**Gravity-feed HVLP spray gun: product brief**

**Who and why**
- Car refinishers, furniture makers and joiners who spray base coats, clear coats and lacquers by hand.
- They pull the trigger hundreds of times a shift. They want an even pattern, little overspray and quick cleaning.

**Paint**
- Carries its own 600 ml of paint.
- Paint data sheets ask for a nozzle of 1.3 to 1.5 mm.
- Takes solvent-borne and waterborne paints, and washing in thinner.
- The paint path comes apart with ordinary spanners and keys.

**Air**
- Supply lines run at up to 7 bar. The hose fits a G1/4 male thread with a 60 degree cone.
- The painter sets and reads the pressure at the gun, from zero to at least 3.5 bar.
- No more than 0.7 bar at the air cap, and no more than 450 l/min of free air.

**Handling**
- Air starts before the paint and stops after it.
- Spray width, paint and air are adjusted by hand without tools. The fan can be set upright or across.
- Trigger pull no more than 25 N with two fingers at the middle of the blade.
- A grab of 150 N anywhere on the trigger, at any setting, does no damage.

**Size and mass**
- No more than 480 mm high, ready to spray with the nozzle level, to fit booth cabinets.
- Paint container no wider than 110 mm, so that the painter sees past it.
- No more than 1,100 g empty, with everything fitted.

**Volume and cost**
- 30,000 a year.
- Works cost of no more than 40 dollars.

**Maker**
- A metal-goods firm with its own machining and finishing. Regular suppliers cover sheet work, plastics and rubber, all common casting and forging methods, extrusion, powder metal, welding, springs and catalogue parts.

## Design

**What the brief loads**

Three cases set the sizes. The first is 7 bar in every air space up to the two chokes at the head, since a leaking pressure control can pass it on and a pulled trigger lets it through. The second is the weight of a full cup on the painter's wrist. The third is the 150 N grab. A grab at the end of the blade acts on a long lever, so it reaches the small pieces near the pivot several times larger.

**Where the paint sits**

The cup stands on top and leans back 27.5 degrees. An upright cup would put 600 g of paint about 70 mm ahead of the grip, or 0.4 Nm on the wrist. Leaning back brings it to within about 15 mm.

The cup is 98 mm wide over the lid's ribs and holds about 690 ml to the brim. A cup 20 mm narrower would need about 80 mm more length for the same volume and would break the height limit. With 600 ml inside and the gun level, the paint stays below the vent in the middle of the lid: 28 ml of air is enough for that (2/3 x 43³ x tan 27.5°), and 90 ml is there.

A drawn aluminium cup would also work, but the cost aim decides for moulded polypropylene. It is also translucent, so the painter sees the level.

**Pressure control at the hand**

A regulator inside the handle would be neat. But a 17 mm thick handle leaves a diaphragm of about 13 mm, a third of the area of the 22.5 mm one I want. So the regulator is a separate unit under the handle, held by a swivel nut on the gun's G1/4 inlet, with a bought gauge.

Its main spring has a rate of 15 N/mm. Ten turns press it 10 mm, about 155 N on some 290 mm² of working diaphragm. Less the poppet's closing forces, that gives about 5 bar. The knob is pulled out 3 mm to turn and pushed in to lock.

**Air first, paint second**

One trigger works both valves. An air valve in line with the needle would save a bore, but the needle would then run through an air seal, and every cleaning would disturb it. I put the air valve in its own bore, 29.5 mm below the needle.

The trigger pivots above the needle. It meets the air stem 47 mm below the pivot and the needle pin 17.3 mm below it. The pin slides 0.5 mm along the needle before it meets the collar. By then the air stem has moved 0.5 x 47 / 17.3 = 1.4 mm. On release the order reverses.

The needle lifts 3.2 mm, which draws its tip clear of the 1.6 mm long nozzle bore. The rear knob shortens that stroke.

**A hard grab on the trigger**

150 N at the blade's end, 109 mm below the pivot, puts 150 x 109 / 17.3 = about 950 N on the needle pin. With the paint knob fully open, the pin stops on the body. With the knob turned in, the needle's tail meets the knob first, so collar, needle, knob and bush must take the force too.

- The trigger is 1.5 mm S355 strip. Its cheeks see about 285 MPa where they are 8.7 mm deep, against a yield of 355.
- The needle pin is 7 mm thick with a 4.6 mm cross hole. It sees about 600 MPa, so it is boron steel, hardened to a yield of at least 800 MPa.
- The needle's 3.8 mm shoulder carries the collar on 4.3 mm², at about 220 MPa. Soft stainless steel yields close to that, so needle and collar are cold-drawn bar with a yield of at least 350 MPa.

**Air through the body**

Air enters at the foot and crosses to the throttle. It rises through an 8 mm drilling to the air valve and passes a milled slot of 4 x 4.5 mm to the fan valve. Two 4.8 mm drillings lead on to the head, one for atomising and one for the horns, which the side knob throttles.

The cap opens 8 mm² round the nozzle, 4 mm² in ten holes of 0.7 mm and 13 mm² in four horn jets of 2 mm. At 0.7 bar and a discharge factor of 0.8 these 25 mm² pass about 400 l/min. The cap turns when its ring is slackened.

Open drillings would let the cap go past 0.7 bar at high settings. So each ends at a choke, a 2 mm hole in the diffuser. At the regulator's stop the air reaches it at about 6 bar absolute and goes through at the speed of sound, and nearly so through the cap. The absolute pressures then stand inversely to the areas: 6 x 3.14 / 12 = 1.6 bar in the middle of the cap, or 0.6 bar above the air outside, and less at the horn jets. The two holes pass 400 x 6.3 x 6 / (25 x 1.7) = about 360 l/min there, but only about 270 at a setting of 3.5 bar.

**A body without pores**

The mass limit rules out zinc: it is 2.4 times as dense as aluminium, and the body is the largest metal piece. Die-cast aluminium is cheap, but drillings through its thick sections can open pores into the air passages. So the body is forged in 6061 and aged to T6, with 3 degrees of draft from a parting in the middle plane. Every passage starts inside a threaded port or on the head's face under the baffle, so none needs a plug.

**Pieces by the thousand**

- Nozzle, needle, spindles and fittings are turned from stainless steel, brass or aluminium bar, with thread reliefs and chamfers for the seals.
- The trigger is blanked, pierced and formed, which asks for one thickness and proper bend radii.
- Cup, lid, strainer, bonnet and regulator knob are moulded, with draft and fairly even walls. The lid's thread is only 1 mm deep, so that it strips off its core.
- The regulator body is die cast in A380 with pockets cored from its back. The cost aim decides this, since cutting it from solid would waste most of the bar.
- O-rings, E-clips, the fan knob's screw, washers, filter mesh and gauge are bought.

**Cleaning**

Nozzle, baffle and packing nut go in dry and come out with a 12 mm spanner and 6 and 4 mm keys. The needle leaves through the rear. PTFE seals the needle, HDPE the cup and FKM the gun's air valves. The regulator's NBR lies upstream of the paint.

**Order of assembly**

1. Air inlet and paint inlet into the body, with sealant.
2. Packing spring, washer, packing and nut from the front.
3. Air valve, fan valve and throttle, each built aside where it can be.
4. Washers, trigger, two pins and their clips.
5. Diffuser, baffle, nozzle, then the cap with its ring.
6. Rear bush, needle, spring, paint knob.
7. The regulator, stacked from its open end, then screwed on.
8. Strainer, cup and lid. Then tests for leaks and pattern.

**Check against the brief**

- Paint 600 ml: met, about 690 ml to the brim.
- Nozzle 1.3 to 1.5 mm: met, 1.4 mm.
- Paints and thinner: to be tested. The paint chamber is aluminium and needs flushing after waterborne paint. Flushing alone may not stop corrosion, so a coating for it and the bare paint inlet has to be settled before release.
- Ordinary tools: met.
- G1/4 with 60 degree cone: met.
- 7 bar: to be tested. Stress is low in the metal (about 2 MPa round the inlet thread), but the diaphragm's life is unproven. There is no allowance for 10 bar lines.
- Set pressure to 3.5 bar: met, about 5 bar at the stop. The drop with air flowing is to be tested, since the outlet is two holes of only 3.8 mm.
- 0.7 bar at the cap: to be tested, about 0.6 bar calculated at the regulator's stop. The two chokes hold it, as the drillings alone would not guarantee it, and the gauge does not read the cap. The price is less air below the stop: at a setting of 3.5 bar the cap gets only about 0.7 x (270 / 400)² = 0.3 bar, so full atomising needs a setting near 5 bar and a line that can feed it. An even pattern with little overspray isn't shown: if test panels at 3.5 bar fail, the chokes must grow and the regulator's stop come down to match. The diffuser's face must also seal the regulator's full pressure round the chokes.
- 450 l/min: to be tested, about 360 calculated at the regulator's stop. Without the two chokes the flow would rise with the cap's pressure and pass 450 at 1.7 x 450 / 400 - 1 = 0.9 bar.
- Air before paint: met on nominal sizes, by 1.4 mm of valve travel, though this rests on a gap of only 0.5 mm at the needle pin. The tolerances that can eat it must still be added up.
- Hand adjustment and turning fan: met.
- Pull of 25 N: to be tested. Fully pulled, (30 x 17 + 21 x 47) / 85 = 18 N before friction, but cracking the air valve open at 7 bar takes 41 x 47 / 85 = 23 N. Leverage on the air valve is only 1.8:1, because the fan valve's bore leaves no room to raise the air valve. If the stem seal's friction takes the last 2 N, the 7.6 mm valve seat must shrink.
- 150 N grab: to be tested. Of the points worked out, the trigger's cheeks are the tightest, at 285 MPa against 355, and the fork's sharp inner corner there needs a radius. The paint knob's 2 mm brass floor, which takes the needle's push, is still to be worked out. The needle's shoulder has 220 against 350, thanks to the cold-drawn bar, but the crimp must be tried again on the harder collar.
- Hundreds of pulls a shift: not shown. The valve spring's fatigue and the wear of packing and stem seal need an endurance run.
- Height 480 mm: met, 430 mm.
- Width 110 mm: met, 98 mm.
- Mass 1,100 g: to be tested, estimated at 970 g.
- Cost of 40 dollars: not costed. Suppliers' prices and machining times for 30,000 a year have to be added up first. The moulded cup, pressed trigger, die-cast regulator and bought gauge serve it.

One more weak spot: the strainer's crush ribs overlap their bore by only 0.05 mm a side, so its grip depends on moulding scatter. The ribs must stand out further.

design.py (build123d, millimetres) builds the pieces and their assembly, and ends with product, the parts list, where each made piece names the folder of its shop programs. Its other words: bodies: what moves as one, the first standing still; joins: how the copies of a body hold; joints: a tree, each at 0 in the pose drawn; stops: copies that meet at the end of a range; couples: gears, screws, belts and cables; followers: pushed along until they touch; springs: their two ends; order: each copy with the way it comes from, and how far; show: about six seconds of the product at work; stands: false if it is held, hung or bolted down; bends: pressed aside as the other moves; in_place: wound, tied or threaded where it sits; limbs: a latch, tab or flap that bends as part of its piece; yearly: how many are made in a year; spec: the ratings, loads, sizes and flows of such a product. Part 1 of 2:

FILE: design.py
"""The gun's own axes: x down the handle, y back along the needle from the nozzle's tip, z to its left side."""
from collections import namedtuple
from functools import cache
from math import atan2, cos, degrees, hypot, radians, sin, tan

from build123d import *


# Threads: diameter, pitch
M3, M6, M8, M10, M11, M12, M14 = (3, 0.5), (6, 1), (8, 1), (10, 1), (11, 1), (12, 1), (14, 1)
M6_FINE, M8_FINE, M16, M30, M35 = (6, 0.75), (8, 0.75), (16, 1.5), (30, 1.5), (35, 1)  # throttle, glands, cup, bonnet, cap ring
G14, G18 = (13.16, 1.337), (9.73, 0.907)  # pipe threads 1/4 and 1/8: G of ISO 228, and R in Rp of ISO 7
WRENCHED = 1.5  # a taper thread is drawn so far past hand-tight

# A turned piece: corners (diameter, z) of its outside and its bore; a third number is a thread's pitch.
Turned = namedtuple("Turned", "outside bore hexagon", defaults=((), 0))


def male(thread, tip, shoulder):
    """Corners of an outside thread, with a chamfer at its tip and a relief at its shoulder."""
    d, pitch = thread
    way = 1 if shoulder > tip else -1
    root, end = round(d - 1.5 * pitch, 1), shoulder - way * round(1.55 * pitch, 1)
    return [(root, tip), (d, tip + way * (d - root) / 2, pitch), (d, end, pitch), (root, end), (root, shoulder)][::way]


def taper(thread, tip, end, gauge):
    """Corners of an ISO 7 taper thread, 1 in 16, that has its nominal diameter at gauge from its tip."""
    d, pitch = thread
    way, small = (1 if end > tip else -1), d - gauge / 16
    return [(small - 1.6, tip), (small + 0.8 / 16, tip + way * 0.8, pitch), (small + abs(end - tip) / 16, end, pitch)][::way]


def female(thread, mouth, end):
    """Corners of an inside thread that runs out in its tap drill's hole."""
    d, pitch = thread
    return [(d, mouth, pitch), (d, end, pitch), (round(d - pitch, 1), end)][::1 if end > mouth else -1]


def threaded(thread, z0, z1):
    """Corners of a thread that is open at both ends."""
    d, pitch = thread
    return [(d, z0, pitch), (d, z1, pitch)]


def land(d, z0, z1, edge=0):
    """Corners of a plain diameter, with chamfered edges."""
    return [(d - 2 * edge, z0), (d, z0 + edge), (d, z1 - edge), (d - 2 * edge, z1)] if edge else [(d, z0), (d, z1)]


def flats(across, z0, z1):
    """Corners of a length of hexagon bar, chamfered at 30 degrees."""
    return [(across - 0.4, z0), (1.2 * across, z0 + 0.07 * across), (1.2 * across, z1 - 0.07 * across), (across - 0.4, z1)]


def groove(d, root, z, width):
    return [(d, z), (root, z), (root, z + width), (d, z + width)]


def lead_in(mouth_d, d, z, way=1):
    """Corners of the 20 degree cone that leads an O-ring from z into a bore of d."""
    return [(mouth_d, z), (d, z + way * round((mouth_d - d) / 2 / tan(radians(20)), 1))][::way]


def threads_of(corners):
    """Diameter, pitch, start and end of each thread among the corners, and by how much its diameter grows."""
    return [(a[0], a[2], a[1], b[1], b[0] - a[0]) for a, b in zip(corners, corners[1:]) if len(a) == len(b) == 3]


# ---- Stations
GROOVE_W, SLOT_W, SLOT_DEPTH = 1.3, 1.5, 1.3  # for O-rings of 1 mm cord, and for a screwdriver
HEAD_Y, REAR_Y, FOOT_X, BELLY_X = 26.5, 109, 136, 18.5  # faces of the body
HALF, NECK_HALF = 8.5, 7.2  # half thickness of the body, and of its waist under the trigger
DRAFT, STOCK = 3, 1  # of the forging
PIVOT, DRAW_PIN = Vector(-17.5, 68), Vector(-0.2, 63)
VALVE_X, VALVE_Y = 29.5, 73
FAN_X, FAN_Y, FAN_Z = 18.5, 82.3, 12.5
THROTTLE_Y, INLET_Y, RAKE, INLET_BOSS = 106.5, 126.5, 14, 4.5
CUP_Y, CUP_TILT, CUP_BOSS = 33, 27.5, 28
BAFFLE_Y, RING_Y, CAP_SEAT_Y, PACKING_Y = 23.5, 11, 15.5, 43.5
TRIGGER_PLAY, TRIGGER_SWING = -1.5, 12  # the play lets the air valve always seat
FAN_LIFT, THROTTLE_LIFT, KNOB_TRAVEL, POPPET_LIFT, RELIEF_LIFT, NUT_TRAVEL = 2.5, 3, 3.2, 1, 0.5, 10

DOWN_HANDLE = Vector(cos(radians(RAKE)), sin(radians(RAKE)))
UP_CUP = Vector(-cos(radians(CUP_TILT)), sin(radians(CUP_TILT)))
UP, BACK, DOWN = Vector(0, 0, 1), Vector(0, 1, 0), Vector(1, 0, 0)
INLET_FACE = Vector(FOOT_X, INLET_Y) + DOWN_HANDLE * INLET_BOSS
CUP_FACE = Vector(0, CUP_Y) + UP_CUP * CUP_BOSS

# ---- Body: outlines are corners (x, y, radius)
FRAME = [(-9, 73.5, 0), (-9, REAR_Y + STOCK, 0), (20.5, REAR_Y + STOCK, 2), (20.5, 132.5, 0), (30, 132.5, 6), (37.5, 137, 4),
         (49.3, 111, 12), (66, 113.5, 10), (78, 109, 0), (78, 102, 0), (33, 92, 0), (33, 73.5, 0)]
RAIL = [(-9, 76, 0), (-9, REAR_Y + STOCK, 0), (3.5, REAR_Y + STOCK, 0), (1.8, 88, 20), (-1.4, 76, 0)]  # raised along the top of each side
WAIST = [(BELLY_X - 0.7, 45, 0), (BELLY_X + 1.8, 81.5, 0), (-9, 81.5, 0), (-19, 77, 3), (-27.5, 81, 1), (-27.5, 89, 1), (-18, 90.5, 0),
         (-18.5, 96, 0), (-36, 93.5, 2.5), (-36, 80, 3), (-11, 45, 0)]  # with the hook
BLOCK = [(BELLY_X, 30, 0), (BELLY_X, 52.5, 0), (-15, 52.5, 0), (-10, 44, 0), (-10, 30, 0)]
HEAD_D, HEAD_END, BOSS_D = 35.5, 41, 18
FRONT_Y, GRIP_FRONT_Y, BACK_Y, GRIP_RAKE = 107.5, 99.5, 133.5, 12.5  # front of the handle and of its lower grip, and their back, at the foot
REST_X = 97  # underside of the finger rest
REST = [(69.5, 2.6, 3), (71.5, 3.3, 5.2), (76, 4.8, 6.8), (86, 8.4, 8), (104, 15, 8.3)]  # y, height, half width
RIB_PITCH, RIB_GAP, RIB_HIGH, BACK_RIBS, FRONT_RIBS = 6.4, 1.6, 0.5, 9, 6
WINDOW_W, WINDOW_Y = 9, (59, 70.35)  # slot for the needle pin
PIVOT_D, DRAW_PIN_D, PEG_X, PEG_D = 5, 7, -13.5, 3
PACKING_DEPTH, VALVE_DEPTH, THROTTLE_DEPTH, PAINT_DEPTH = 31, 49, 40, 9.6
PORTS = {  # mouth, way in, and the bore from its spot face inward
    "head": (Vector(0, HEAD_Y), BACK, [*land(40, -3, 0), *female(M12, 0, 9.5), (11, PACKING_Y - HEAD_Y),
                                       *female(M8_FINE, PACKING_Y - HEAD_Y, 25), (7.2, PACKING_DEPTH), *land(3.1, PACKING_DEPTH, 36)]),
    "valve": (Vector(VALVE_X, VALVE_Y), BACK, [*land(18, -3, 0), *female(M12, 0, 7), (11, 11.3), *lead_in(10.8, 10, 11.3), (10, 39), *land(8, 39, VALVE_DEPTH)]),
    "rear": (Vector(0, REAR_Y), -BACK, [*land(20, -3, 0), *female(M12, 0, 9), (11, 11), *land(7.5, 11, 42)]),
    "fan": (Vector(FAN_X, FAN_Y, FAN_Z), -UP, [*land(20, -3, 0), *female(M10, 0, 6), (9, 12), *land(6, 12, 18.5)]),
    "throttle": (Vector(FOOT_X, THROTTLE_Y), -DOWN, [*land(18, -3, 0), *female(M11, 0, 9.5), (10, THROTTLE_DEPTH)]),
    "inlet": (INLET_FACE, -DOWN_HANDLE, [*land(18, -2, 0), *female(M12, 0, 9), (11, 11)]),
    "paint": (CUP_FACE, -UP_CUP, [*land(20, -2, 0), *female(M14, 0, 8), (13, PAINT_DEPTH)]),
}
CENTRE_AIR, HORN_AIR = Vector(9.5, HEAD_Y, 3.2), Vector(13.2, HEAD_Y, -3.2)
MAIN_AIR = (Vector(FOOT_X - THROTTLE_DEPTH, THROTTLE_Y), Vector(VALVE_X + 4.5, THROTTLE_Y), 8)  # from the throttle's seat to the air valve
LINK_MOUTH, LINK_TILT = Vector(FAN_X - 1.8, FAN_Y, FAN_Z), 35  # a slot, milled aslant through the fan valve's port
LINK_L, LINK_W, LINK_DEPTH = 4.5, 4, 16.5  # it leads from the air valve up to the fan valve
PASSAGES = [  # from, to, diameter
    (CENTRE_AIR, Vector(15, FAN_Y - 1, CENTRE_AIR.Z), 4.8),
    (HORN_AIR, Vector(15.5, FAN_Y, HORN_AIR.Z), 4.8),
    (INLET_FACE - DOWN_HANDLE * 11 - BACK * 2.2, Vector(FOOT_X - 32, THROTTLE_Y + 1), 5.5),  # from the inlet across to the throttle
    (CUP_FACE - UP_CUP * PAINT_DEPTH, Vector(-1, 39), 5.5),  # paint
    (Vector(PEG_X, HEAD_Y), Vector(PEG_X, HEAD_Y + 3.5), PEG_D + 0.1),
]

# ---- Head
CAP_D, CAP_FACE, HORN_TIP, HORN_W, HORN_ROOT, HORN_R = 31, 1.5, -9, 7.5, 6.5, 12
HORN_SLOPE, HORN_FEED_D, JET_D, JETS_Y, MIST_D = 25, 3, 2, (-5.5, -2.4), 0.7
MIST_HOLES = [(3.1, 6, 30), (6, 2, 30), (6, 2, 150)]  # radius, count, first angle: all clear of the horns' feet
SEAT_D, CAP_BORE = 19.5, 16  # 60 degree cone between cap and baffle
CLIP_D, CLIP_Y, CLIP_WIRE, CLIP_ARC = CAP_D - 1.2, RING_Y - 0.65, 1, 345  # keeps the ring on the cap
AIR_CAP = Turned([(8, 0), (10, CAP_FACE), (CAP_D - 2, CAP_FACE), (CAP_D, 8), *groove(CAP_D, CLIP_D, CLIP_Y - 0.55, 1.1),
                  (CAP_D, RING_Y + 2), *land(33.6, RING_Y + 2, CAP_SEAT_Y)],
                 [(4, 0), (4, 1.2), (CAP_BORE, 4.8), (CAP_BORE, CAP_SEAT_Y - (SEAT_D - CAP_BORE) / 2 / tan(radians(30))), (SEAT_D, CAP_SEAT_Y)])
RING_D, RING_L, RING_RIBS, RING_RIBBED = 38.5, 14.9, 60, (5, 14.4)
RING_FLUTE = [(0, -0.5), (-0.35, 0), (0, 0.5)]  # between two ribs, from the ring's surface
CAP_RING = Turned([(35.5, 0), (RING_D - 0.8, 1.5), (RING_D - 0.8, RING_RIBBED[0] - 0.4), (RING_D, RING_RIBBED[0]), (RING_D, RING_RIBBED[1]), (RING_D - 1, RING_L)],
                  [*land(CAP_D + 0.2, 0, 2), (34, 2), *female(M35, RING_L, 6)])
ORIFICE_D, ORIFICE_L, SEAT_ANGLE = 1.4, 1.6, 60  # needle and nozzle share one cone


def on_seat(d):
    return d, ORIFICE_L + (d - ORIFICE_D) / 2 / tan(radians(SEAT_ANGLE / 2))


NOZZLE = Turned([*land(2.4, 0, 1.6), (11.6, 7), *flats(12, 7.5, 12.5), (11.6, 13.3), (10, 14.1), *male(M10, 21.4, 14.1)],
                [*land(ORIFICE_D, 0, ORIFICE_L), on_seat(5.9), *land(6.2, 5.6, 21.4)], 12)
BAFFLE_KEY = (6.1, 0.2, 11.5)  # across flats, from, to: it unscrews with a 6 mm key
BAFFLE = Turned([(SEAT_D - 4 * tan(radians(30)), -10), (SEAT_D + 5 * tan(radians(30)), -5.5), (33.5, -5.5), (35, -4.75, 1), (35, -0.75, 1), (33.5, 0),
                 *land(M12[0], 0, 1.4), *male(M12, 11.5, 1.4)],
                [(11.2, -10), *female(M10, -9.4, -1.3), (9, 0.2), *land(6, *BAFFLE_KEY[1:])])
BAFFLE_HOLES, HORN_HOLE_R, HORN_HOLE_D, CENTRE_HOLE_R, CENTRE_HOLE_D = 6, 13.8, 2.5, (7.1, 8.4), 2
DIFFUSER_D, DIFFUSER_FLOOR, CHANNELS = 33.8, 1, [(7.3, 11.4, CENTRE_AIR), (12.4, 15.8, HORN_AIR)]
CHOKE_D = 2  # one hole into each channel keeps the cap within 0.7 bar at the regulator's stop

# ---- Needle
NEEDLE_D, TAIL_D, NEEDLE_END, AIR_LEAD, COLLAR_L = 3, 3.8, 122.8, 0.5, 10
COLLAR_Y = DRAW_PIN.Y + DRAW_PIN_D / 2 + AIR_LEAD
POINT = [(0.9, 0), on_seat(1.3), on_seat(2), (NEEDLE_D, 7)]  # its tip meters the paint and clears the orifice
NEEDLE = Turned([*POINT, (NEEDLE_D, COLLAR_Y + COLLAR_L),
                 *land(TAIL_D, COLLAR_Y + COLLAR_L, NEEDLE_END - 0.4), (TAIL_D - 0.8, NEEDLE_END)])  # the trigger presses the collar against its shoulder
COLLAR = Turned([(6.6, 0), (7.2, 0.3), *groove(7.2, 4.2, 3, 4), (7.2, COLLAR_L - 0.3), (6.6, COLLAR_L)],
                land(NEEDLE_D, 0, COLLAR_L))  # crimped at its thin waist, drawn without the dents
PACKING_KEY = (4.1, -2.2, 6)  # takes a 4 mm key, and lets thinner reach the packing
PACKING_NUT = Turned([*land(10.7, -2.2, 0), *male(M8_FINE, 6, 0)], [*land(4, -2.2, 4.9), (6.2, 6)])  # its head seals on the chamber's floor
PACKING_AT, PACKING_L, WASHER_T = PACKING_Y + 4.85, 2.8, 0.5
PACKING = Turned([(3.9, 0), (7.1, 1.6), (7.1, PACKING_L)], land(NEEDLE_D - 0.03, 0, PACKING_L))  # it hugs the needle
PACKING_SPRING_Y = PACKING_AT + PACKING_L + WASHER_T
ADJUSTER_BUSH = Turned([*male(M12, -8, 0), *flats(14, 0, 2.5), *male(M12, 11.5, 2.5)], land(7.5, -8, 11.5), 14)
FLUID_KNOB_Y, FLUID_KNOB_FLOOR = REAR_Y + 6.5, 10.5
FLUID_KNOB = Turned([(14.2, 0), (15, 0.4), *groove(15, 13.6, 2.5, 0.9), (15, 11.7), (13.4, 12.5)], [*female(M12, 0, 9), (11, FLUID_KNOB_FLOOR)])

# ---- Trigger: rows are x, y of the front, half width, corner radius
TRIGGER_T, CHEEK = 1.5, 9.8
TRIGGER_TOP = [(-26, 60, CHEEK, 3), (35.5, 47.5, CHEEK, 3)]
TRIGGER_BLADE = [TRIGGER_TOP[1], (43, 47.5, 9, 4.5), (52, 47.5, 8.3, 6), (62, 47.3, 8.1, 6.5), (72, 46.4, 8, 6.5),
                 (80, 44.4, 7.8, 6.3), (86, 41, 7.4, 4.5), (93, 33, 7, 3)]
TRIGGER_SIDE = [(-22, 64, 5), (-25.5, 76, 5), (-4, 71, 30), (9, 66.5, 30), (19, 63, 30), (46, 59.5, 60), (70, 54.5, 60), (86, 47.5, 8),
                (89, 40.5, 0), (94, 35, 0), (92, 30, 0), (30, 30, 0), (19.5, 52, 0), (19.5, 54.2, 0), (-2, 57.5, 30)]
TRIGGER_FACE = [(-30, 11, 0), (80, 11, 0), (87.5, 5, 3), (91.5, 4, 3)]  # half of its outline from the front
FORK_X, PIN_HEAD_D, PIN_HEAD_H, CROSS_HOLE_D = 22, 9.5, 1.7, 4.6
PIN_GRIP = 2 * CHEEK + 0.5  # from a pin's head to its clip

# ---- Air valve
VALVE_SEAT, STEM_D, STEM_Y, POPPET_H, GLAND_Z, HOUSING_SEAL_Z, STEM_SEAL_Z = 17, 3, 50.5, 3, -7, 14, 2.1
VALVE_HOUSING = Turned([*flats(13, GLAND_Z, 0), *male(M12, 6, 0), *land(8.5, 6, 12.5), (9.9, 12.5), *groove(9.9, 8.5, HOUSING_SEAL_Z, GROOVE_W), (9.9, 16.3), (9.3, VALVE_SEAT)],
                       [*female(M8_FINE, GLAND_Z, -1.3), (7.2, 0), *lead_in(6.2, 5.4, 0), (5.4, STEM_SEAL_Z + 1), *land(3.1, STEM_SEAL_Z + 1, 5.5), (6, 5.5), (6, VALVE_SEAT - 0.8), (7.6, VALVE_SEAT)], 13)
VALVE_PORT_D = 4
GLAND_NUT = Turned([*flats(10, -2.6, 0), *male(M8_FINE, 4.9, 0), (6.9, 6.8), *land(5.3, 6.8, 8.1)], land(3.1, -2.6, 8.1), 10)
STEM_L = VALVE_Y + VALVE_SEAT + 4 - STEM_Y
VALVE_STEM = Turned([(STEM_D - 1, 0), (STEM_D, 0.5), *groove(STEM_D, 2.4, STEM_L - 3.3, GROOVE_W), (STEM_D, STEM_L - 0.5), (STEM_D - 1, STEM_L)])
STEM_IN_POPPET = Pos(0, 0, STEM_Y - VALVE_Y - VALVE_SEAT)
VALVE_POPPET = Turned([(5, -1.3), (8, 0.2), (8, POPPET_H), (5.2, POPPET_H), (5.2, 5.6), (4.4, 6)])

# ---- Fan valve
FAN_SEAL_Z, KNOB_SEAT_Z, SPINDLE_TOP, KNOB_SCREW_Z = -0.7, 10.4, 12.5, 14.1
FAN_HOUSING = Turned([*male(M10, -5, 1), *land(18, 1, 2.7, 0.3), *land(12, 2.7, 7.3)], [*lead_in(7.2, 6.5, -5), (6.5, 2), *threaded(M6, 2, 7.3)])
FAN_SPINDLE = Turned([(5, -10), (7.5, -8.75), (7.5, -8), *land(4, -8, -3), (6.44, -3), *groove(6.44, 5, FAN_SEAL_Z, GROOVE_W), (6.44, 2),
                      *male(M6, SPINDLE_TOP, 2)[:3], (6, SPINDLE_TOP - 0.4, 1), (5.2, SPINDLE_TOP)], [(2.5, 5.5), *female(M3, SPINDLE_TOP, 7)])
FAN_FLATS, HOUSING_FLATS = (4.6, KNOB_SEAT_Z - 0.2), (10, 3.3)  # across, and where they start
FAN_KNOB_D, FAN_KNOB_TOP_D, FAN_KNOB_Z, FAN_FLUTES = 22, 15.5, (5.8, 7.6, 16.5), 18

# ---- Throttle and air inlet
THROTTLE_CLIP_Z, THROTTLE_SEAL_Z, ROD_Z = -13.6, -8.3, -22
THROTTLE_BUSH = Turned([(7.9, -13), *land(8.5, -12.7, -8), *male(M11, -8, 0), *flats(13, 0, 4.3)],
                       [(4.5, -13), *lead_in(5.2, 4.5, -5.5, -1), *female(M6_FINE, 4.3, -4.3)], 13)
THROTTLE_KNOB = Turned([(3.84, ROD_Z), (4.44, ROD_Z + 0.8), *groove(4.44, 3.2, THROTTLE_CLIP_Z - 0.1, 0.7), *groove(4.44, 3, THROTTLE_SEAL_Z, GROOVE_W), (4.44, -0.3),
                        *threaded(M6_FINE, 0.5, 10.2), *land(4.8, 10.2, 11.5), *land(12, 11.5, 15.5, 0.5)], [*female(M3, ROD_Z, ROD_Z + 5.5), (2.5, ROD_Z + 6.5)])
ROD_TIP = THROTTLE_LIFT - THROTTLE_DEPTH - 2  # its cone enters the passage so far
THROTTLE_ROD = Turned([(4, ROD_TIP), *land(8.5, ROD_TIP + 2.25, ROD_TIP + 3), *land(4, ROD_TIP + 4, ROD_Z), *land(2.7, ROD_Z, ROD_Z + 0.5),
                       *threaded(M3, ROD_Z + 0.5, ROD_Z + 4.5)])  # screwed into the knob up to its shoulder
ROD_SLOT_W, ROD_SLOT_Z = 0.8, ROD_TIP + 1.2  # for a screwdriver; it ends short of the cone's seat
AIR_INLET = Turned([*male(M12, -8, 0), *flats(15, 0, 4.3), *male(G14, 15, 4.3)], [*land(7, -8, 12.4), (10, 15)], 15)  # G1/4, 60 degree cone

# ---- Cup
COLLAR_H, CONNECTOR_H, INLET_TOP, CUP_SEAL_T, SEAL_GAP = 4.4, 6, 15.6, 1.5, 1.4
CONNECTOR_FLOOR = 6  # it clamps the seal, while the hexagon stays clear of the collar
KEY_AF, KEY_Z = 7.1, (-7, 8)  # takes a 7 mm key
PAINT_INLET = Turned([*male(M14, KEY_Z[0], 0), *land(21, 0, COLLAR_H, 0.4), *male(M16, 13.3, COLLAR_H), (13.8, INLET_TOP)],
                     [*land(7, *KEY_Z), *land(9, KEY_Z[1], INLET_TOP)])
SEAL_GROOVE = (15.3, CONNECTOR_FLOOR - 1.6, CONNECTOR_FLOOR)  # diameter, from, to: the seal snaps in behind the thread
CONNECTOR = Turned([*flats(22, -CONNECTOR_H, 0)[:2], (26.4, 0), (20, 0), *groove(20, 18, 7, 2), (20, 12)], [*female(M16, -CONNECTOR_H, 3.6), (14.5, CONNECTOR_FLOOR), *land(10, CONNECTOR_FLOOR, 12)], 22)
CUP_SEAL = Turned([*land(15.1, 0, CUP_SEAL_T - 0.6), (14.3, CUP_SEAL_T)], land(9.6, 0, CUP_SEAL_T))
CUP_WALL, CUP_NECK_D, CUP_NECK, CUP_CONE, CUP_H, CUP_R, RIM_R = 2, 26, 12, 46, 156, 43.5, 44.5
LID_R, LID_H, LID_RIM, LID_RIBS = 48.2, 13, 12, 16
LID_PITCH, LID_TURNS, THREAD_H, THREAD_PLAY, LID_DRAFT = 4, 2, 1, 0.15, 1  # buttress thread

MOUTH_R, MOUTH_L, LIP_L, LIP_LEAN, RIM_GAP = 43.25, 3, 5.5, tan(radians(10)), 1  # the lid's lip wedges into the cup's mouth, and the rim stays clear
BREATHER_D, BREATHER_L, VENT_D, BREATHER_SLIT = 10, 6, 1.5, (1.2, -0.8)  # two slits make four legs: their width and end
BREATHER = Turned([(BREATHER_D - 0.4, -BREATHER_L - 2.2), *land(BREATHER_D + 0.7, -BREATHER_L - 0.7, -BREATHER_L - 0.25), *land(BREATHER_D + 0.04, -BREATHER_L, 0),
                   *land(15, 0, 1.2), *land(9, 1.2, 4), *land(15, 4, 5.2), (14, 5.7)],
                  [(8.1, -BREATHER_L - 2.2), (7.7, -0.2), (6.6, 0.6), (6.4, 4.3), *land(VENT_D, 4.3, 5.7)])  # a knob to pull it by, and a barb with two ramps
STRAINER_FOOT, STRAINER_RIB_D = KEY_Z[1] - INLET_TOP, 9.1  # it stands on the inlet's step, gripped by crush ribs

STRAINER = Turned([(8.2, STRAINER_FOOT), (8.6, STRAINER_FOOT + 0.8), (8.8, 0.8), (6.6, 20)], [(6.8, STRAINER_FOOT), (6.6, 0), (4.4, 18)])
MESH = Turned([(7, 0), (4.66, 19)], [(6.6, 0), (4.26, 19)])

# ---- Regulator: z toward its knob, x toward the hose, y toward the gauge
NUT_AT, NUT_FLOOR, REGULATOR_AT, INLET_X, OUTLET_X, GAUGE_Y, GAUGE_FLAT = 7.5, 10.7, 47.5, 20, 22.5, 16, 28
SWIVEL_NUT = Turned([*flats(17, 0, 13), *land(14, 13, 15.5)], [*female(G14, 0, 8.6), (11.8, NUT_FLOOR), *land(10, NUT_FLOOR, 15.5)], 17)  # G1/4
R18_GAUGE, R14_GAUGE, NIPPLE_GAP = 4, 6, 2  # gauge lengths of ISO 7; the nipple's hexagon stays clear of its port
TAIL_KEY_AF, TAIL_Z = 5.1, (12.83, REGULATOR_AT - OUTLET_X + R18_GAUGE + WRENCHED)  # takes a 5 mm key
TAIL_THREAD = taper(G18, TAIL_Z[1], TAIL_Z[1] - 6.5, R18_GAUGE)  # R1/8
SWIVEL_TAIL = Turned([(7.5, TAIL_Z[0]), (10.5, 15.43), *land(11.6, 15.43, NUT_AT + NUT_FLOOR), (TAIL_THREAD[0][0], NUT_AT + NUT_FLOOR), *TAIL_THREAD], land(5, *TAIL_Z))
NIPPLE_TIP = -NIPPLE_GAP - R14_GAUGE - WRENCHED
HOSE_NIPPLE = Turned([*taper(G14, NIPPLE_TIP, -NIPPLE_GAP, R14_GAUGE), *land(11.4, -NIPPLE_GAP, 0), (14, 0), *flats(14, 0, 5)[1:], *male(G14, 15, 5)],
                     [*land(7, NIPPLE_TIP, 12.4), (10, 15)], 14)  # R1/4 in the regulator, G1/4 with a 60 degree cone for the hose
REG_D, REG_BACK, REG_FRONT, PORT_D, CHAMBER_D = 37, -10, 29, 19, 22.5
FLOOR_Z, DIAPHRAGM_Z, GUIDE_Z, POCKET_Z, SEAT_Z, HEAD_Z, NUT_Z, BONNET_TOP = 10, 16, -6.5, -14, 3.5, 0.5, 49, 57
DIAPHRAGM_D, DIAPHRAGM_BORE, DIAPHRAGM_T, SQUEEZE, PLATE_H, SLIP_T, SEAT_GLAND = 26.3, 3.7, 1, 0.2, 2.5, 1, 0.75
GATE_FLAT = DIAPHRAGM_D / 2 - 0.5  # on the slip ring's rim: it keeps the gate's stub off diaphragm and bore
CLAMP_Z, SPRING_SEAT_Z = DIAPHRAGM_Z + DIAPHRAGM_T - SQUEEZE, DIAPHRAGM_Z + PLATE_H
LEDGE_Z = CLAMP_Z + SLIP_T  # the bonnet is tightened on this ledge, which sets the diaphragm's squeeze
CHAMBER = [*female(M30, REG_FRONT, LEDGE_Z + 2.3)[::-1], (28.5, LEDGE_Z), *land(DIAPHRAGM_D + 0.2, LEDGE_Z, DIAPHRAGM_Z), *land(CHAMBER_D, DIAPHRAGM_Z, FLOOR_Z),
           *land(12.2, FLOOR_Z, FLOOR_Z - SEAT_GLAND), *female(M10, FLOOR_Z - SEAT_GLAND, SEAT_Z - 1.3)[::-1], (9, GUIDE_Z), *land(4, GUIDE_Z, POCKET_Z)]
REG_PORTS = {
    "chamber": (Vector(0, 0, REG_FRONT), -UP, [(c[0], REG_FRONT - c[1], *c[2:]) for c in CHAMBER]),
    "inlet": (Vector(INLET_X, 0), -DOWN, [*female(G14, 0, 11), (11.8, 13.2)]),  # Rp1/4
    "outlet": (Vector(-OUTLET_X, 0), DOWN, [*female(G18, 0, 8), (8.8, OUTLET_X - 6.8)]),  # Rp1/8
    "gauge": (Vector(0, GAUGE_Y), -BACK, [*female(G18, 0, 7.6), (8.8, 9)]),  # Rp1/8
}
REG_PASSAGES = [(Vector(6.8, 0, -1.2), Vector(2, 0, -1.2), 6), *[(Vector(-8.9, y, FLOOR_Z), Vector(-8.9, y, 1.5), 3.8) for y in (2.3, -2.3)],
                (Vector(0, 8.7, FLOOR_Z), Vector(0, 8.7, 2), 2)]  # to the valve, to the outlet, to the gauge
REG_SEAT = Turned([*male(M10, SEAT_Z, FLOOR_Z), *land(14, FLOOR_Z, FLOOR_Z + 2.5)], [(5.6, SEAT_Z), *land(5, SEAT_Z + 0.3, FLOOR_Z + 2.5)])  # an O-ring under its head
REG_POPPET = Turned([(2.5, POCKET_Z + POPPET_LIFT), *land(3.9, POCKET_Z + POPPET_LIFT + 0.7, HEAD_Z), *land(7, HEAD_Z, HEAD_Z + 1),
                     *land(2.5, HEAD_Z + 1, DIAPHRAGM_Z - 1.35), (1.2, DIAPHRAGM_Z - 0.7)])  # its tail slides in the body
POPPET_FACE = Turned([*land(7, HEAD_Z + 1, SEAT_Z - 0.7), (3.6, SEAT_Z + 1)], land(2.5, HEAD_Z + 1, SEAT_Z + 1))  # rubber, bonded on
SPRING_PLATE = Turned([(5, -1.5), (6, -1), (6, SQUEEZE), *land(4, SQUEEZE, DIAPHRAGM_T), *land(16, DIAPHRAGM_T, PLATE_H), *land(9.6, PLATE_H, 4.5)],
                      [(2.8, -1.5), *land(1, -0.6, 4.5)])  # the poppet's tip centres in the relief hole and shuts it
ADJUSTING_NUT = Turned(land(16.8, 0, 6), threaded(M8, 0, 6), 14)  # left-hand thread
STOP_Z, KEEPER_Z = NUT_Z - NUT_TRAVEL - BONNET_TOP, 3.2  # one clip stops the nut, one keeps the screw in the bonnet
SQUARE, SCREW_TOP = (6, 5), 13.5  # across flats, and where they start: the knob slides on them
ADJUSTING_SCREW = Turned([(5.9, STOP_Z - 2.5), (6.5, STOP_Z - 2.2), *groove(6.5, 4, STOP_Z - 0.75, 0.75), *male(M8, STOP_Z, -2)[1:], *land(12, -2, 0),
                          (7.9, 0), *groove(7.9, 6, KEEPER_Z, 0.75), (7.9, SCREW_TOP - 0.5), (6.9, SCREW_TOP)])  # left-hand thread
NOSE_D, NOSE_L, BONNET_BORE, TOWER_AF = 28.3, 4.4, 23.5, 18  # the nose clears the run-out of the body's thread; an 18 mm spanner fits the tower
LOCK_TEETH, LOCK_R, LOCK_W, LOCK_Z, LOCK_PULL = 12, 7.8, 1.6, BONNET_TOP + 0.3, 3  # pushed in, the knob's ribs stand between the bonnet's teeth
FINGER_W, FINGER_Y, FINGER_R, BARB_R, BARB_Z = 6, 10.1, 11.5, 12.15, 51.5  # two sprung fingers hold the knob in or out, and keep it on
PANEL_NUT_D, PANEL_BAND_D, PANEL_NUT_H, PANEL_RIM_H, PANEL_RIBS = 40, 35, 12.5, 4, 48
REG_KNOB_D, REG_KNOB_Z, REG_KNOB_FLUTES = (29.5, 27.5), (REG_FRONT + PANEL_NUT_H + 1, 73), 12
SKIRT_BORE, DETENT_D, BEAD_D, BEAD_Z, BARB_GROOVE_W = 2 * BARB_R + 0.2, 23.7, 23.4, BARB_Z - LOCK_PULL, 0.7  # the bead's square face stops the knob on the barbs
KNOB_GROOVES = [(BEAD_D, BEAD_Z), *land(SKIRT_BORE, BEAD_Z, BEAD_Z + BARB_GROOVE_W), *land(DETENT_D, BARB_Z - 1.6, BARB_Z - 0.7),
                *land(SKIRT_BORE, BARB_Z, BARB_Z + 3), (BEAD_D - 0.2, LOCK_Z - 1)]  # for the barbs, knob out and in; turned after moulding
GAUGE_D, GAUGE_NECK, GAUGE_DEPTH, BEZEL_H, DIAL_Z = 42, 6, 22, 8.5, 24.5
GAUGE_STUD = 6.5  # ISO 7 taper thread R1/8, drawn parallel
FLUID_KNURL, THROTTLE_KNURL, CONNECTOR_KNURL = (15, 4.5, 11.5), (12, 12, 15), (20, 1, 6)  # diameter, from, to

SPRINGS = {  # wire, outside, active coils, free and fitted length
    "Packing spring": (0.8, 6.8, 3, 8.6, HEAD_Y + PACKING_DEPTH - PACKING_SPRING_Y),
    "Needle spring": (1, 6.8, 30, 66, FLUID_KNOB_Y + FLUID_KNOB_FLOOR - COLLAR_Y - COLLAR_L),
    "Valve spring": (0.8, 7, 15, 38, VALVE_DEPTH - VALVE_SEAT - POPPET_H),
    "Poppet spring": (0.6, 5.6, 4, 9.5, HEAD_Z - GUIDE_Z),
    "Main spring": (2, 14, 6, NUT_Z - SPRING_SEAT_Z + 0.2, NUT_Z - SPRING_SEAT_Z),
}
ABOVE, BELOW = (Align.CENTER, Align.CENTER, Align.MIN), (Align.CENTER, Align.CENTER, Align.MAX)
LEAN = tan(radians(DRAFT))


def spun(*corners):
    """A solid of revolution about z through corners (diameter, z)."""
    points = [(c[0] / 2, c[1]) for c in corners]
    with BuildPart() as solid:
        with BuildSketch(Plane.XZ):
            Polygon(*[p for k, p in enumerate(points) if p != points[k - 1]], align=None)
        revolve(axis=Axis.Z)
    return solid.part


def plug(corners):
    """The same, closed on its axis."""
    return spun((0, corners[0][1]), *corners, (0, corners[-1][1]))


def turned(sizes):
    """Round or hexagon bar, turned and bored."""
    with BuildPart() as piece:
        add(plug(sizes.outside))
        if sizes.hexagon:
            with BuildSketch():
                RegularPolygon(sizes.hexagon / 2, 6, major_radius=False)
            extrude(amount=50, both=True, mode=Mode.INTERSECT)
        if sizes.bore:
            add(plug(sizes.bore), mode=Mode.SUBTRACT)
    return piece.part


def outline(corners):
    """A face through corners (x, y, radius)."""
    with BuildSketch() as face:
        Polygon(*[c[:2] for c in corners], align=None)
        for x, y, radius in corners:
            if radius:
                fillet(face.vertices().sort_by_distance((x, y, 0))[0], radius)
    found = face.face()
    return found if found.normal_at().Z > 0 else -found


def along(origin, way):
    """The place of a piece whose z runs that way; its x lies in the gun's middle plane."""
    return Plane(origin, x_dir=way.cross(UP) if abs(way.Z) < 0.99 else DOWN, z_dir=way).location


def drilling(start, end, d):
    """A drilled hole with its point; it begins a little outside its start."""
    depth = (end - start).length
    return along(start, (end - start).normalized()) * spun((0, -d / 3), (d, -d / 3), (d, depth), (0, depth + 0.3 * d))


def slab(corners, half, edge):
    """A forged web: drafted from the middle plane, with round edges."""
    with BuildPart() as web:
        extrude(outline(corners), amount=half)
        draft(web.faces().sort_by(Axis.Z)[1:-1], Plane.XY, DRAFT)
        fillet(web.edges().group_by(Axis.Z)[-1], edge)
        mirror(about=Plane.XY)
    return web.part


def forged_section(a, b, half, radius, bevel=False):
    """From a to b, drafted both ways from the middle plane; the side at a is bevelled or rounded."""
    front = [(a + 4 * LEAN, half - 4.3, 2), (a + 3.5, half, 2)] if bevel else [(a + half * LEAN, half, radius)]
    upper = [*front, (b - half * LEAN, half, radius)]
    return outline([(a, 0, 0), *upper, (b, 0, 0), *[(u, -v, r) for u, v, r in upper[::-1]]])


def grip(front, back, bands, grow=0, radius=7.5):
    """The handle's section from front to back (y at the foot), kept within bands (x from, x to)."""
    rake = radians(GRIP_RAKE)
    across = Plane((FOOT_X, back), x_dir=(-sin(rake), cos(rake)), z_dir=(cos(rake), sin(rake)))
    with BuildPart() as prism:
        extrude(across * forged_section((front - back) * cos(rake) - grow, grow, HALF + grow, radius + grow, bevel=True), amount=120, both=True)
        with BuildSketch():
            for x0, x1 in bands:
                with Locations((x0, back)):
                    Rectangle(x1 - x0, 150, align=(Align.MIN, Align.CENTER))
        extrude(amount=HALF + 1, both=True, taper=DRAFT, mode=Mode.INTERSECT)
    return prism.part


def ribs(count, end):
    return [(end - (k + 1) * RIB_PITCH + RIB_GAP, end - k * RIB_PITCH) for k in range(count)]


def boss(d, length):
    """A forged round whose face is cut to z = 0; both its ends have draft."""
    with BuildPart() as round_end:
        add(plug([(d - 5, -length), (d, 2.5 - length), (d, 3)]))
        extrude(Plane.YZ * Rot(0, 0, 90) * forged_section(-length, STOCK + d / 2 * LEAN, d, 0), amount=d, both=True, mode=Mode.INTERSECT)
    return round_end.part


@cache
def make_body_forging():
    with BuildPart() as body:
        add([slab(FRAME, HALF, 3), slab(RAIL, HALF + RIB_HIGH, 3)])
        add([slab(WAIST, NECK_HALF, 1.2), slab(BLOCK, HALF, 2.5)])
        add(along(Vector(0, HEAD_Y), -BACK) * boss(HEAD_D, HEAD_END - HEAD_Y))
        add([along(CUP_FACE, UP_CUP) * boss(BOSS_D, 19), along(Vector(VALVE_X, VALVE_Y), -BACK) * boss(2 * HALF - 0.3, 22)])
        with Locations((FAN_X, FAN_Y, HALF - 3)):
            Cone(BOSS_D / 2 + 0.6, BOSS_D / 2 - 0.6, FAN_Z + STOCK + 3 - HALF, align=ABOVE)
        add(grip(FRONT_Y, BACK_Y, [(VALVE_X - 2, FOOT_X + STOCK)]))
        add(grip(GRIP_FRONT_Y, BACK_Y - 8, [(REST_X - 3, FOOT_X + STOCK)], radius=2))
        add(along(INLET_FACE, DOWN_HANDLE) * boss(2 * HALF - 0.8, 12))
        loft([Plane.XZ.offset(-y) * forged_section(REST_X - high, REST_X, half, 1) for y, high, half in REST], ruled=True)
        add([grip(BACK_Y - 17, BACK_Y, ribs(BACK_RIBS, FOOT_X - 5), RIB_HIGH), grip(GRIP_FRONT_Y, GRIP_FRONT_Y + 14, ribs(FRONT_RIBS, FOOT_X), RIB_HIGH, 1.5)])
    return body.part


def make_body():
    with BuildPart() as body:
        add(make_body_forging())
        add([along(mouth, way) * plug(bore) for mouth, way, bore in PORTS.values()], mode=Mode.SUBTRACT)
        add([drilling(*passage) for passage in (MAIN_AIR, *PASSAGES)], mode=Mode.SUBTRACT)
        with BuildSketch(Plane(Location(LINK_MOUTH, (0, -LINK_TILT, 0)))):
            SlotOverall(LINK_L, LINK_W, rotation=90)
        extrude(amount=-LINK_DEPTH, mode=Mode.SUBTRACT)
        with BuildSketch():
            with Locations((0, sum(WINDOW_Y) / 2)):
                SlotOverall(WINDOW_Y[1] - WINDOW_Y[0], WINDOW_W, rotation=90)
            with Locations(PIVOT):
                Circle(PIVOT_D / 2)
        extrude(amount=HALF, both=True, mode=Mode.SUBTRACT)
    return body.part


def horn_jets():
    """Start and end of the four jets, square to the horns' inner faces."""
    slope = radians(HORN_SLOPE)
    for side in (1, -1):
        for z in JETS_Y:
            r = HORN_ROOT + (CAP_FACE - z) * tan(slope)
            yield Vector(0, side * r, z), Vector(0, side * (HORN_R - 0.6), z + (HORN_R - 0.6 - r) * tan(slope)), JET_D


def cap_holes():
    feeds = [(Vector(0, side * HORN_R, CAP_SEAT_Y), Vector(0, side * HORN_R, JETS_Y[0] + 0.2), HORN_FEED_D) for side in (1, -1)]
    mist = [(Vector(r, 0, 0).rotate(Axis.Z, first + 360 * k / count), MIST_D) for r, count, first in MIST_HOLES for k in range(count)]
    return feeds + list(horn_jets()) + [(p, p + UP * 5, d) for p, d in mist]


@cache
def make_horns(stock=0):
    reach = (CAP_FACE - HORN_TIP) * tan(radians(HORN_SLOPE))
    with BuildPart() as horns:
        with BuildSketch(Plane.XZ):  # the flanks, blended into the face
            add(outline([(-13, 4, 0), (-13, CAP_FACE, 0), (-HORN_W / 2 - 1.2, CAP_FACE, 2.5), (-HORN_W / 2, HORN_TIP, 1.5),
                         (HORN_W / 2, HORN_TIP, 1.5), (HORN_W / 2 + 1.2, CAP_FACE, 2.5), (13, CAP_FACE, 0), (13, 4, 0)]))
        extrude(amount=CAP_D, both=True)
        add(plug([(CAP_D - 3 + stock, HORN_TIP), (CAP_D - 2 + 1.3 * stock, CAP_FACE)]), mode=Mode.INTERSECT)
        with BuildSketch(Plane.YZ):  # the gap between them
            Polygon((-HORN_ROOT, CAP_FACE), (-HORN_ROOT - reach, HORN_TIP), (HORN_ROOT + reach, HORN_TIP), (HORN_ROOT, CAP_FACE), align=None)
        extrude(amount=CAP_D, both=True, mode=Mode.SUBTRACT)
    return horns.part


def make_air_cap():
    with BuildPart() as cap:
        add(turned(AIR_CAP))
        add(make_horns())
        for hole in cap_holes():
            add(drilling(*hole), mode=Mode.SUBTRACT)
    return cap.part


def make_cap_ring():
    with BuildPart() as ring:
        add(turned(CAP_RING))
        with BuildSketch(Plane.XY.offset(RING_RIBBED[0] - 0.4)):
            with PolarLocations(RING_D / 2, RING_RIBS):
                Polygon(*RING_FLUTE[::-1], align=None)
        extrude(amount=RING_L, mode=Mode.SUBTRACT)
    return ring.part


def make_cap_clip():
    with BuildPart() as clip:
        with BuildSketch(Plane.XZ):
            with Locations(((CLIP_D + CLIP_WIRE) / 2, 0)):
                Circle(CLIP_WIRE / 2)
        revolve(axis=Axis.Z, revolution_arc=CLIP_ARC)
    return clip.part


def make_nozzle():
    return turned(NOZZLE)


def baffle_holes():
    front, rear = CENTRE_HOLE_R
    pair = [(Vector(HORN_HOLE_R, 0, 0), Vector(HORN_HOLE_R, 0, -6), HORN_HOLE_D), (Vector(front, 0, -10), Vector(rear, 0, 0.3), CENTRE_HOLE_D)]
    return [(a.rotate(Axis.Z, 360 * k / BAFFLE_HOLES), b.rotate(Axis.Z, 360 * k / BAFFLE_HOLES), d) for a, b, d in pair for k in range(BAFFLE_HOLES)]


def make_baffle():
    with BuildPart() as baffle:
        add(keyed(BAFFLE, *BAFFLE_KEY))
        for hole in baffle_holes():
            add(drilling(*hole), mode=Mode.SUBTRACT)
    return baffle.part

def make_diffuser():
    """A gasket with two ring channels, each fed through a choke from its passage in the body; a peg keeps it in line."""
    thick = HEAD_Y - BAFFLE_Y
    with BuildPart() as diffuser:
        add(spun(*land(DIFFUSER_D, 0, thick), *land(M12[0] + 0.2, thick, 0)))
        for inner, outer, passage in CHANNELS:
            add(spun(*land(2 * outer, 0, thick - DIFFUSER_FLOOR), *land(2 * inner, thick - DIFFUSER_FLOOR, 0)), mode=Mode.SUBTRACT)
            with BuildSketch():
                with PolarLocations((inner + outer) / 2, 1, degrees(atan2(-passage.Z, passage.X))):
                    Circle(CHOKE_D / 2)
            extrude(amount=thick, mode=Mode.SUBTRACT)
        with Locations((PEG_X, 0, thick)):
            Cone(PEG_D / 2 - 0.05, PEG_D / 2 - 0.15, 2.5, align=ABOVE)
    return diffuser.part


def make_packing_nut():
    return keyed(PACKING_NUT, *PACKING_KEY)


def make_packing():
    return turned(PACKING)

def make_needle():
    return turned(NEEDLE)


def make_needle_collar():
    return turned(COLLAR)


def make_adjuster_bush():
    return turned(ADJUSTER_BUSH)


def make_fluid_knob():
    return turned(FLUID_KNOB)


def trigger_form(inset=0, back=90):
    """The solid behind the trigger's outer face, or behind its inner face with inset."""
    def channel(rows, k):
        x, y, half, radius = rows[k]
        a, b = rows[max(k - 1, 0)], rows[min(k + 1, len(rows) - 1)]
        y += inset * (hypot(1, (b[1] - a[1]) / (b[0] - a[0])) if rows[k] is not TRIGGER_TOP[1] else 1.02)
        half, radius = half - inset, radius - inset
        return (Plane.YZ.offset(x) * outline([(y, -half, radius), (back, -half, 0), (back, half, 0), (y, half, radius)])).outer_wire()

    top, blade = (Solid.make_loft([channel(rows, k) for k in range(len(rows))]) for rows in (TRIGGER_TOP, TRIGGER_BLADE))
    return top.fuse(blade)


def make_trigger():
    with BuildPart() as trigger:
        add(trigger_form())
        add(trigger_form(TRIGGER_T, 95), mode=Mode.SUBTRACT)
        extrude(outline(TRIGGER_SIDE), amount=CHEEK + 1, both=True, mode=Mode.INTERSECT)
        extrude(Plane.XZ * outline(TRIGGER_FACE + [(x, -w, r) for x, w, r in TRIGGER_FACE[::-1]]), amount=-100, mode=Mode.INTERSECT)
        with Locations((FORK_X, 0, 0)):  # the fork
            Box(60, 200, 2 * (CHEEK - TRIGGER_T), align=(Align.MAX, Align.CENTER, Align.CENTER), mode=Mode.SUBTRACT)
        for centre, d in ((PIVOT, PIVOT_D), (DRAW_PIN, DRAW_PIN_D)):
            with Locations(centre):
                Cylinder(d / 2 + 0.05, 3 * CHEEK, mode=Mode.SUBTRACT)
    return trigger.part


def headed_pin(d, clip_d):
    """The head bears at z = 0; the groove takes an E-clip beyond the far cheek."""
    far = -PIN_GRIP
    return Turned([(d - 0.65, far - 2.2), (d - 0.05, far - 1.9), *groove(d - 0.05, clip_d, far - 0.75, 0.75), (d - 0.05, 0),
                   (PIN_HEAD_D, 0), (PIN_HEAD_D, PIN_HEAD_H - 0.7), (PIN_HEAD_D - 1.4, PIN_HEAD_H)])


PIVOT_PIN, NEEDLE_PIN = headed_pin(PIVOT_D, 4), headed_pin(DRAW_PIN_D, 6)


def make_pivot_pin():
    return turned(PIVOT_PIN)


def make_needle_pin():
    with BuildPart() as pin:
        add(turned(NEEDLE_PIN))
        with Locations((0, 0, -CHEEK)):
            Cylinder(CROSS_HOLE_D / 2, 2 * DRAW_PIN_D, rotation=(90, 0, 0), mode=Mode.SUBTRACT)
    return pin.part


def make_valve_housing():
    with BuildPart() as housing:
        add(turned(VALVE_HOUSING))
        with Locations((0, 0, FAN_Y - VALVE_Y)):
            Cylinder(VALVE_PORT_D / 2, 12, rotation=(0, 90, 0), mode=Mode.SUBTRACT)
    return housing.part


def make_gland_nut():
    return turned(GLAND_NUT)


def make_valve_stem():
    return turned(VALVE_STEM)


def make_valve_poppet():
    """Moulded over the grooved end of the stem."""
    with BuildPart() as poppet:
        add(turned(VALVE_POPPET))
        add(STEM_IN_POPPET * make_valve_stem(), mode=Mode.SUBTRACT)
    return poppet.part


def with_flats(sizes, across, z, count=2):
    """A turned piece with flats milled on it, from z to its top."""
    with BuildPart() as piece:
        add(turned(sizes))
        with Locations((0, 0, z)):
            with PolarLocations(across / 2 + 2, count, 90):
                Box(4, 20, 10, align=ABOVE, mode=Mode.SUBTRACT)
    return piece.part


def make_fan_housing():
    return with_flats(FAN_HOUSING, *HOUSING_FLATS)


def make_fan_spindle():
    return with_flats(FAN_SPINDLE, *FAN_FLATS)


def make_fan_knob():
    skirt, widest, top = FAN_KNOB_Z
    with BuildPart() as knob:
        add(spun((16.4, skirt), (FAN_KNOB_D - 2.4, skirt), *land(FAN_KNOB_D, widest - 0.6, widest), (FAN_KNOB_TOP_D + 0.4, top - 0.5), (FAN_KNOB_TOP_D - 0.8, top), (7.8, top), (7.4, KNOB_SCREW_Z),
                 (3.3, KNOB_SCREW_Z), (3.3, KNOB_SEAT_Z), (8.4, KNOB_SEAT_Z), (8.8, 13), (13, 13)))
        with BuildSketch(Plane.XY.offset(KNOB_SEAT_Z)):  # socket for the spindle's flats
            Circle(3.05)
            Rectangle(7, FAN_FLATS[0] + 0.1, mode=Mode.INTERSECT)
        extrude(amount=SPINDLE_TOP - KNOB_SEAT_Z, mode=Mode.SUBTRACT)
        lean = degrees(atan2((FAN_KNOB_D - FAN_KNOB_TOP_D) / 2, top - widest))
        with PolarLocations(FAN_KNOB_D / 2 + 0.4, FAN_FLUTES):
            with Locations(Location((0, 0, widest + 0.45), (0, 1.5 - lean, 0))):
                Cylinder(1.2, top - skirt, align=ABOVE, mode=Mode.SUBTRACT)
    return knob.part


def make_throttle_bush():
    return turned(THROTTLE_BUSH)


def make_throttle_knob():
    return turned(THROTTLE_KNOB)


def make_throttle_rod():
    with BuildPart() as rod:
        add(turned(THROTTLE_ROD))
        with Locations((0, 0, ROD_SLOT_Z)):
            Box(10, ROD_SLOT_W, 2, align=BELOW, mode=Mode.SUBTRACT)
    return rod.part


def make_air_inlet():
    return turned(AIR_INLET)


def keyed(sizes, across, z0, z1):
    """A turned piece whose bore takes a hexagon key."""
    with BuildPart() as piece:
        add(turned(sizes))
        with BuildSketch(Plane.XY.offset(z0)):
            RegularPolygon(across / 2, 6, major_radius=False)
        extrude(amount=z1 - z0, mode=Mode.SUBTRACT)
    return piece.part


def make_paint_inlet():
    return keyed(PAINT_INLET, KEY_AF, *KEY_Z)


def make_strainer_mesh():
    """Drawn without its weave"""
    return turned(MESH)


def make_strainer():
    """A cage of four bars, moulded over the mesh."""
    with BuildPart() as strainer:
        add(turned(STRAINER))
        with BuildSketch(Plane.XY.offset(2)):
            with GridLocations(6.6, 6.6, 2, 2):
                Rectangle(5, 5)
        extrude(amount=19, taper=-0.6, mode=Mode.SUBTRACT)
        add(plug([(5, 18), (4.3, 20)]) & plug([*MESH.outside, (4.3, 20)]))
        add(make_strainer_mesh(), mode=Mode.SUBTRACT)
        with PolarLocations(STRAINER_RIB_D / 2 - 0.4, 6):
            add(plug([(0.1, STRAINER_FOOT + 0.8), *land(0.8, STRAINER_FOOT + 2, 0.8)]))
    return strainer.part


def make_cup_seal():
    return turned(CUP_SEAL)


def make_cup_connector():
    with BuildPart() as connector:
        add(turned(CONNECTOR))
        add(plug(land(*SEAL_GROOVE)), mode=Mode.SUBTRACT)
    return connector.part


def lid_thread(root, crest, side):
    """A buttress thread above (side 1) or below its load flank of 15 degrees; it follows the lid's draft from the lid's underside, z = 0."""
    start = 2 - LID_H
    foot, tip = (start + 0.02 * side + (r - RIM_R - (THREAD_H + THREAD_PLAY) / 2) * tan(radians(15)) for r in (root, crest))
    with BuildPart() as thread:
        with BuildSketch(Plane.XZ):
            with Locations((-start * tan(radians(LID_DRAFT)), 0)):
                Polygon((root, foot), (crest, tip), (crest, tip + 0.6 * side), (root, tip + 1.6 * side), align=None)
        sweep(path=Helix(LID_PITCH, LID_PITCH * LID_TURNS, root, center=(0, 0, start), cone_angle=-LID_DRAFT, mode=Mode.PRIVATE), is_frenet=True)
    return Rot(0, 0, 90) * thread.part


def make_cup():
    wall, band = CUP_WALL, CUP_H + RIM_GAP - LID_H
    with BuildPart() as cup:
        with BuildSketch(Plane.XZ):
            add(outline([(9, 0, 0), (CUP_NECK_D / 2 - 0.2, 0, 0), (CUP_NECK_D / 2, CUP_NECK, 5), (CUP_R, CUP_CONE, 8), (RIM_R, band, 0), (RIM_R, CUP_H, 0),
                         (MOUTH_R, CUP_H, 0), (MOUTH_R - MOUTH_L * LIP_LEAN, CUP_H - MOUTH_L, 0),
                         (CUP_R - wall, CUP_CONE + 0.8, 8 - wall), (CUP_NECK_D / 2 - 1, CUP_NECK + 1.5, 0), (9, CUP_NECK, 0)]))
        revolve(axis=Axis.Z)
        add(plug(CONNECTOR.outside[3:]), mode=Mode.SUBTRACT)
        add(Pos(0, 0, CUP_H + RIM_GAP) * lid_thread(RIM_R - 0.3, RIM_R + THREAD_H, 1))
    return cup.part


def make_lid():
    wall, inner, lip = CUP_WALL, RIM_R + THREAD_H + THREAD_PLAY, MOUTH_R + RIM_GAP * LIP_LEAN + 0.03
    with BuildPart() as lid:
        with BuildSketch(Plane.XZ):
            add(outline([(inner + LID_H * tan(radians(LID_DRAFT)), -LID_H, 0), (LID_R, -LID_H, 0), (LID_R - 0.4, LID_RIM, 0.4), (inner + 0.2, LID_RIM, 0.4), (inner, wall, 0), (RIM_R - 4, wall, 0), (BREATHER_D / 2 + 3, wall + 4, 0),
                         (BREATHER_D / 2, wall + 4, 0), (BREATHER_D / 2 + 0.08, wall + 4 - BREATHER_L, 0), (BREATHER_D / 2 + 1.3, wall + 4 - BREATHER_L, 0), (BREATHER_D / 2 + 1.5, 4, 0), (RIM_R - 4, 0, 0),
                         (lip - 1.9, 0, 0), (lip - 1.8, -LIP_L, 0), (lip - LIP_L * LIP_LEAN, -LIP_L, 0.4), (lip, 0, 0), (inner, 0, 0)]))
        revolve(axis=Axis.Z)
        with BuildSketch(Plane.XY.offset(-LID_H)):  # grip ribs
            with PolarLocations(LID_R - 0.3, LID_RIBS):
                Ellipse(1.3, 4)
        extrude(amount=LID_H + LID_RIM - 1, taper=0.8)
        add(lid_thread(inner + 0.2, RIM_R + THREAD_PLAY, -1))
    return lid.part


def breather_slits():
    width, end = BREATHER_SLIT
    with BuildPart() as slits:
        with BuildSketch(Plane.XY.offset(end)):
            Rectangle(BREATHER_D + 2, width)
            Rectangle(width, BREATHER_D + 2)
        extrude(amount=-BREATHER_L - 3, taper=-0.6)
    return slits.part


def make_breather():
    with BuildPart() as breather:
        add(turned(BREATHER))
        add(breather_slits(), mode=Mode.SUBTRACT)
    return breather.part


def make_swivel_nut():
    return turned(SWIVEL_NUT)


def make_swivel_tail():
    return keyed(SWIVEL_TAIL, TAIL_KEY_AF, *TAIL_Z)


def make_hose_nipple():
    return turned(HOSE_NIPPLE)
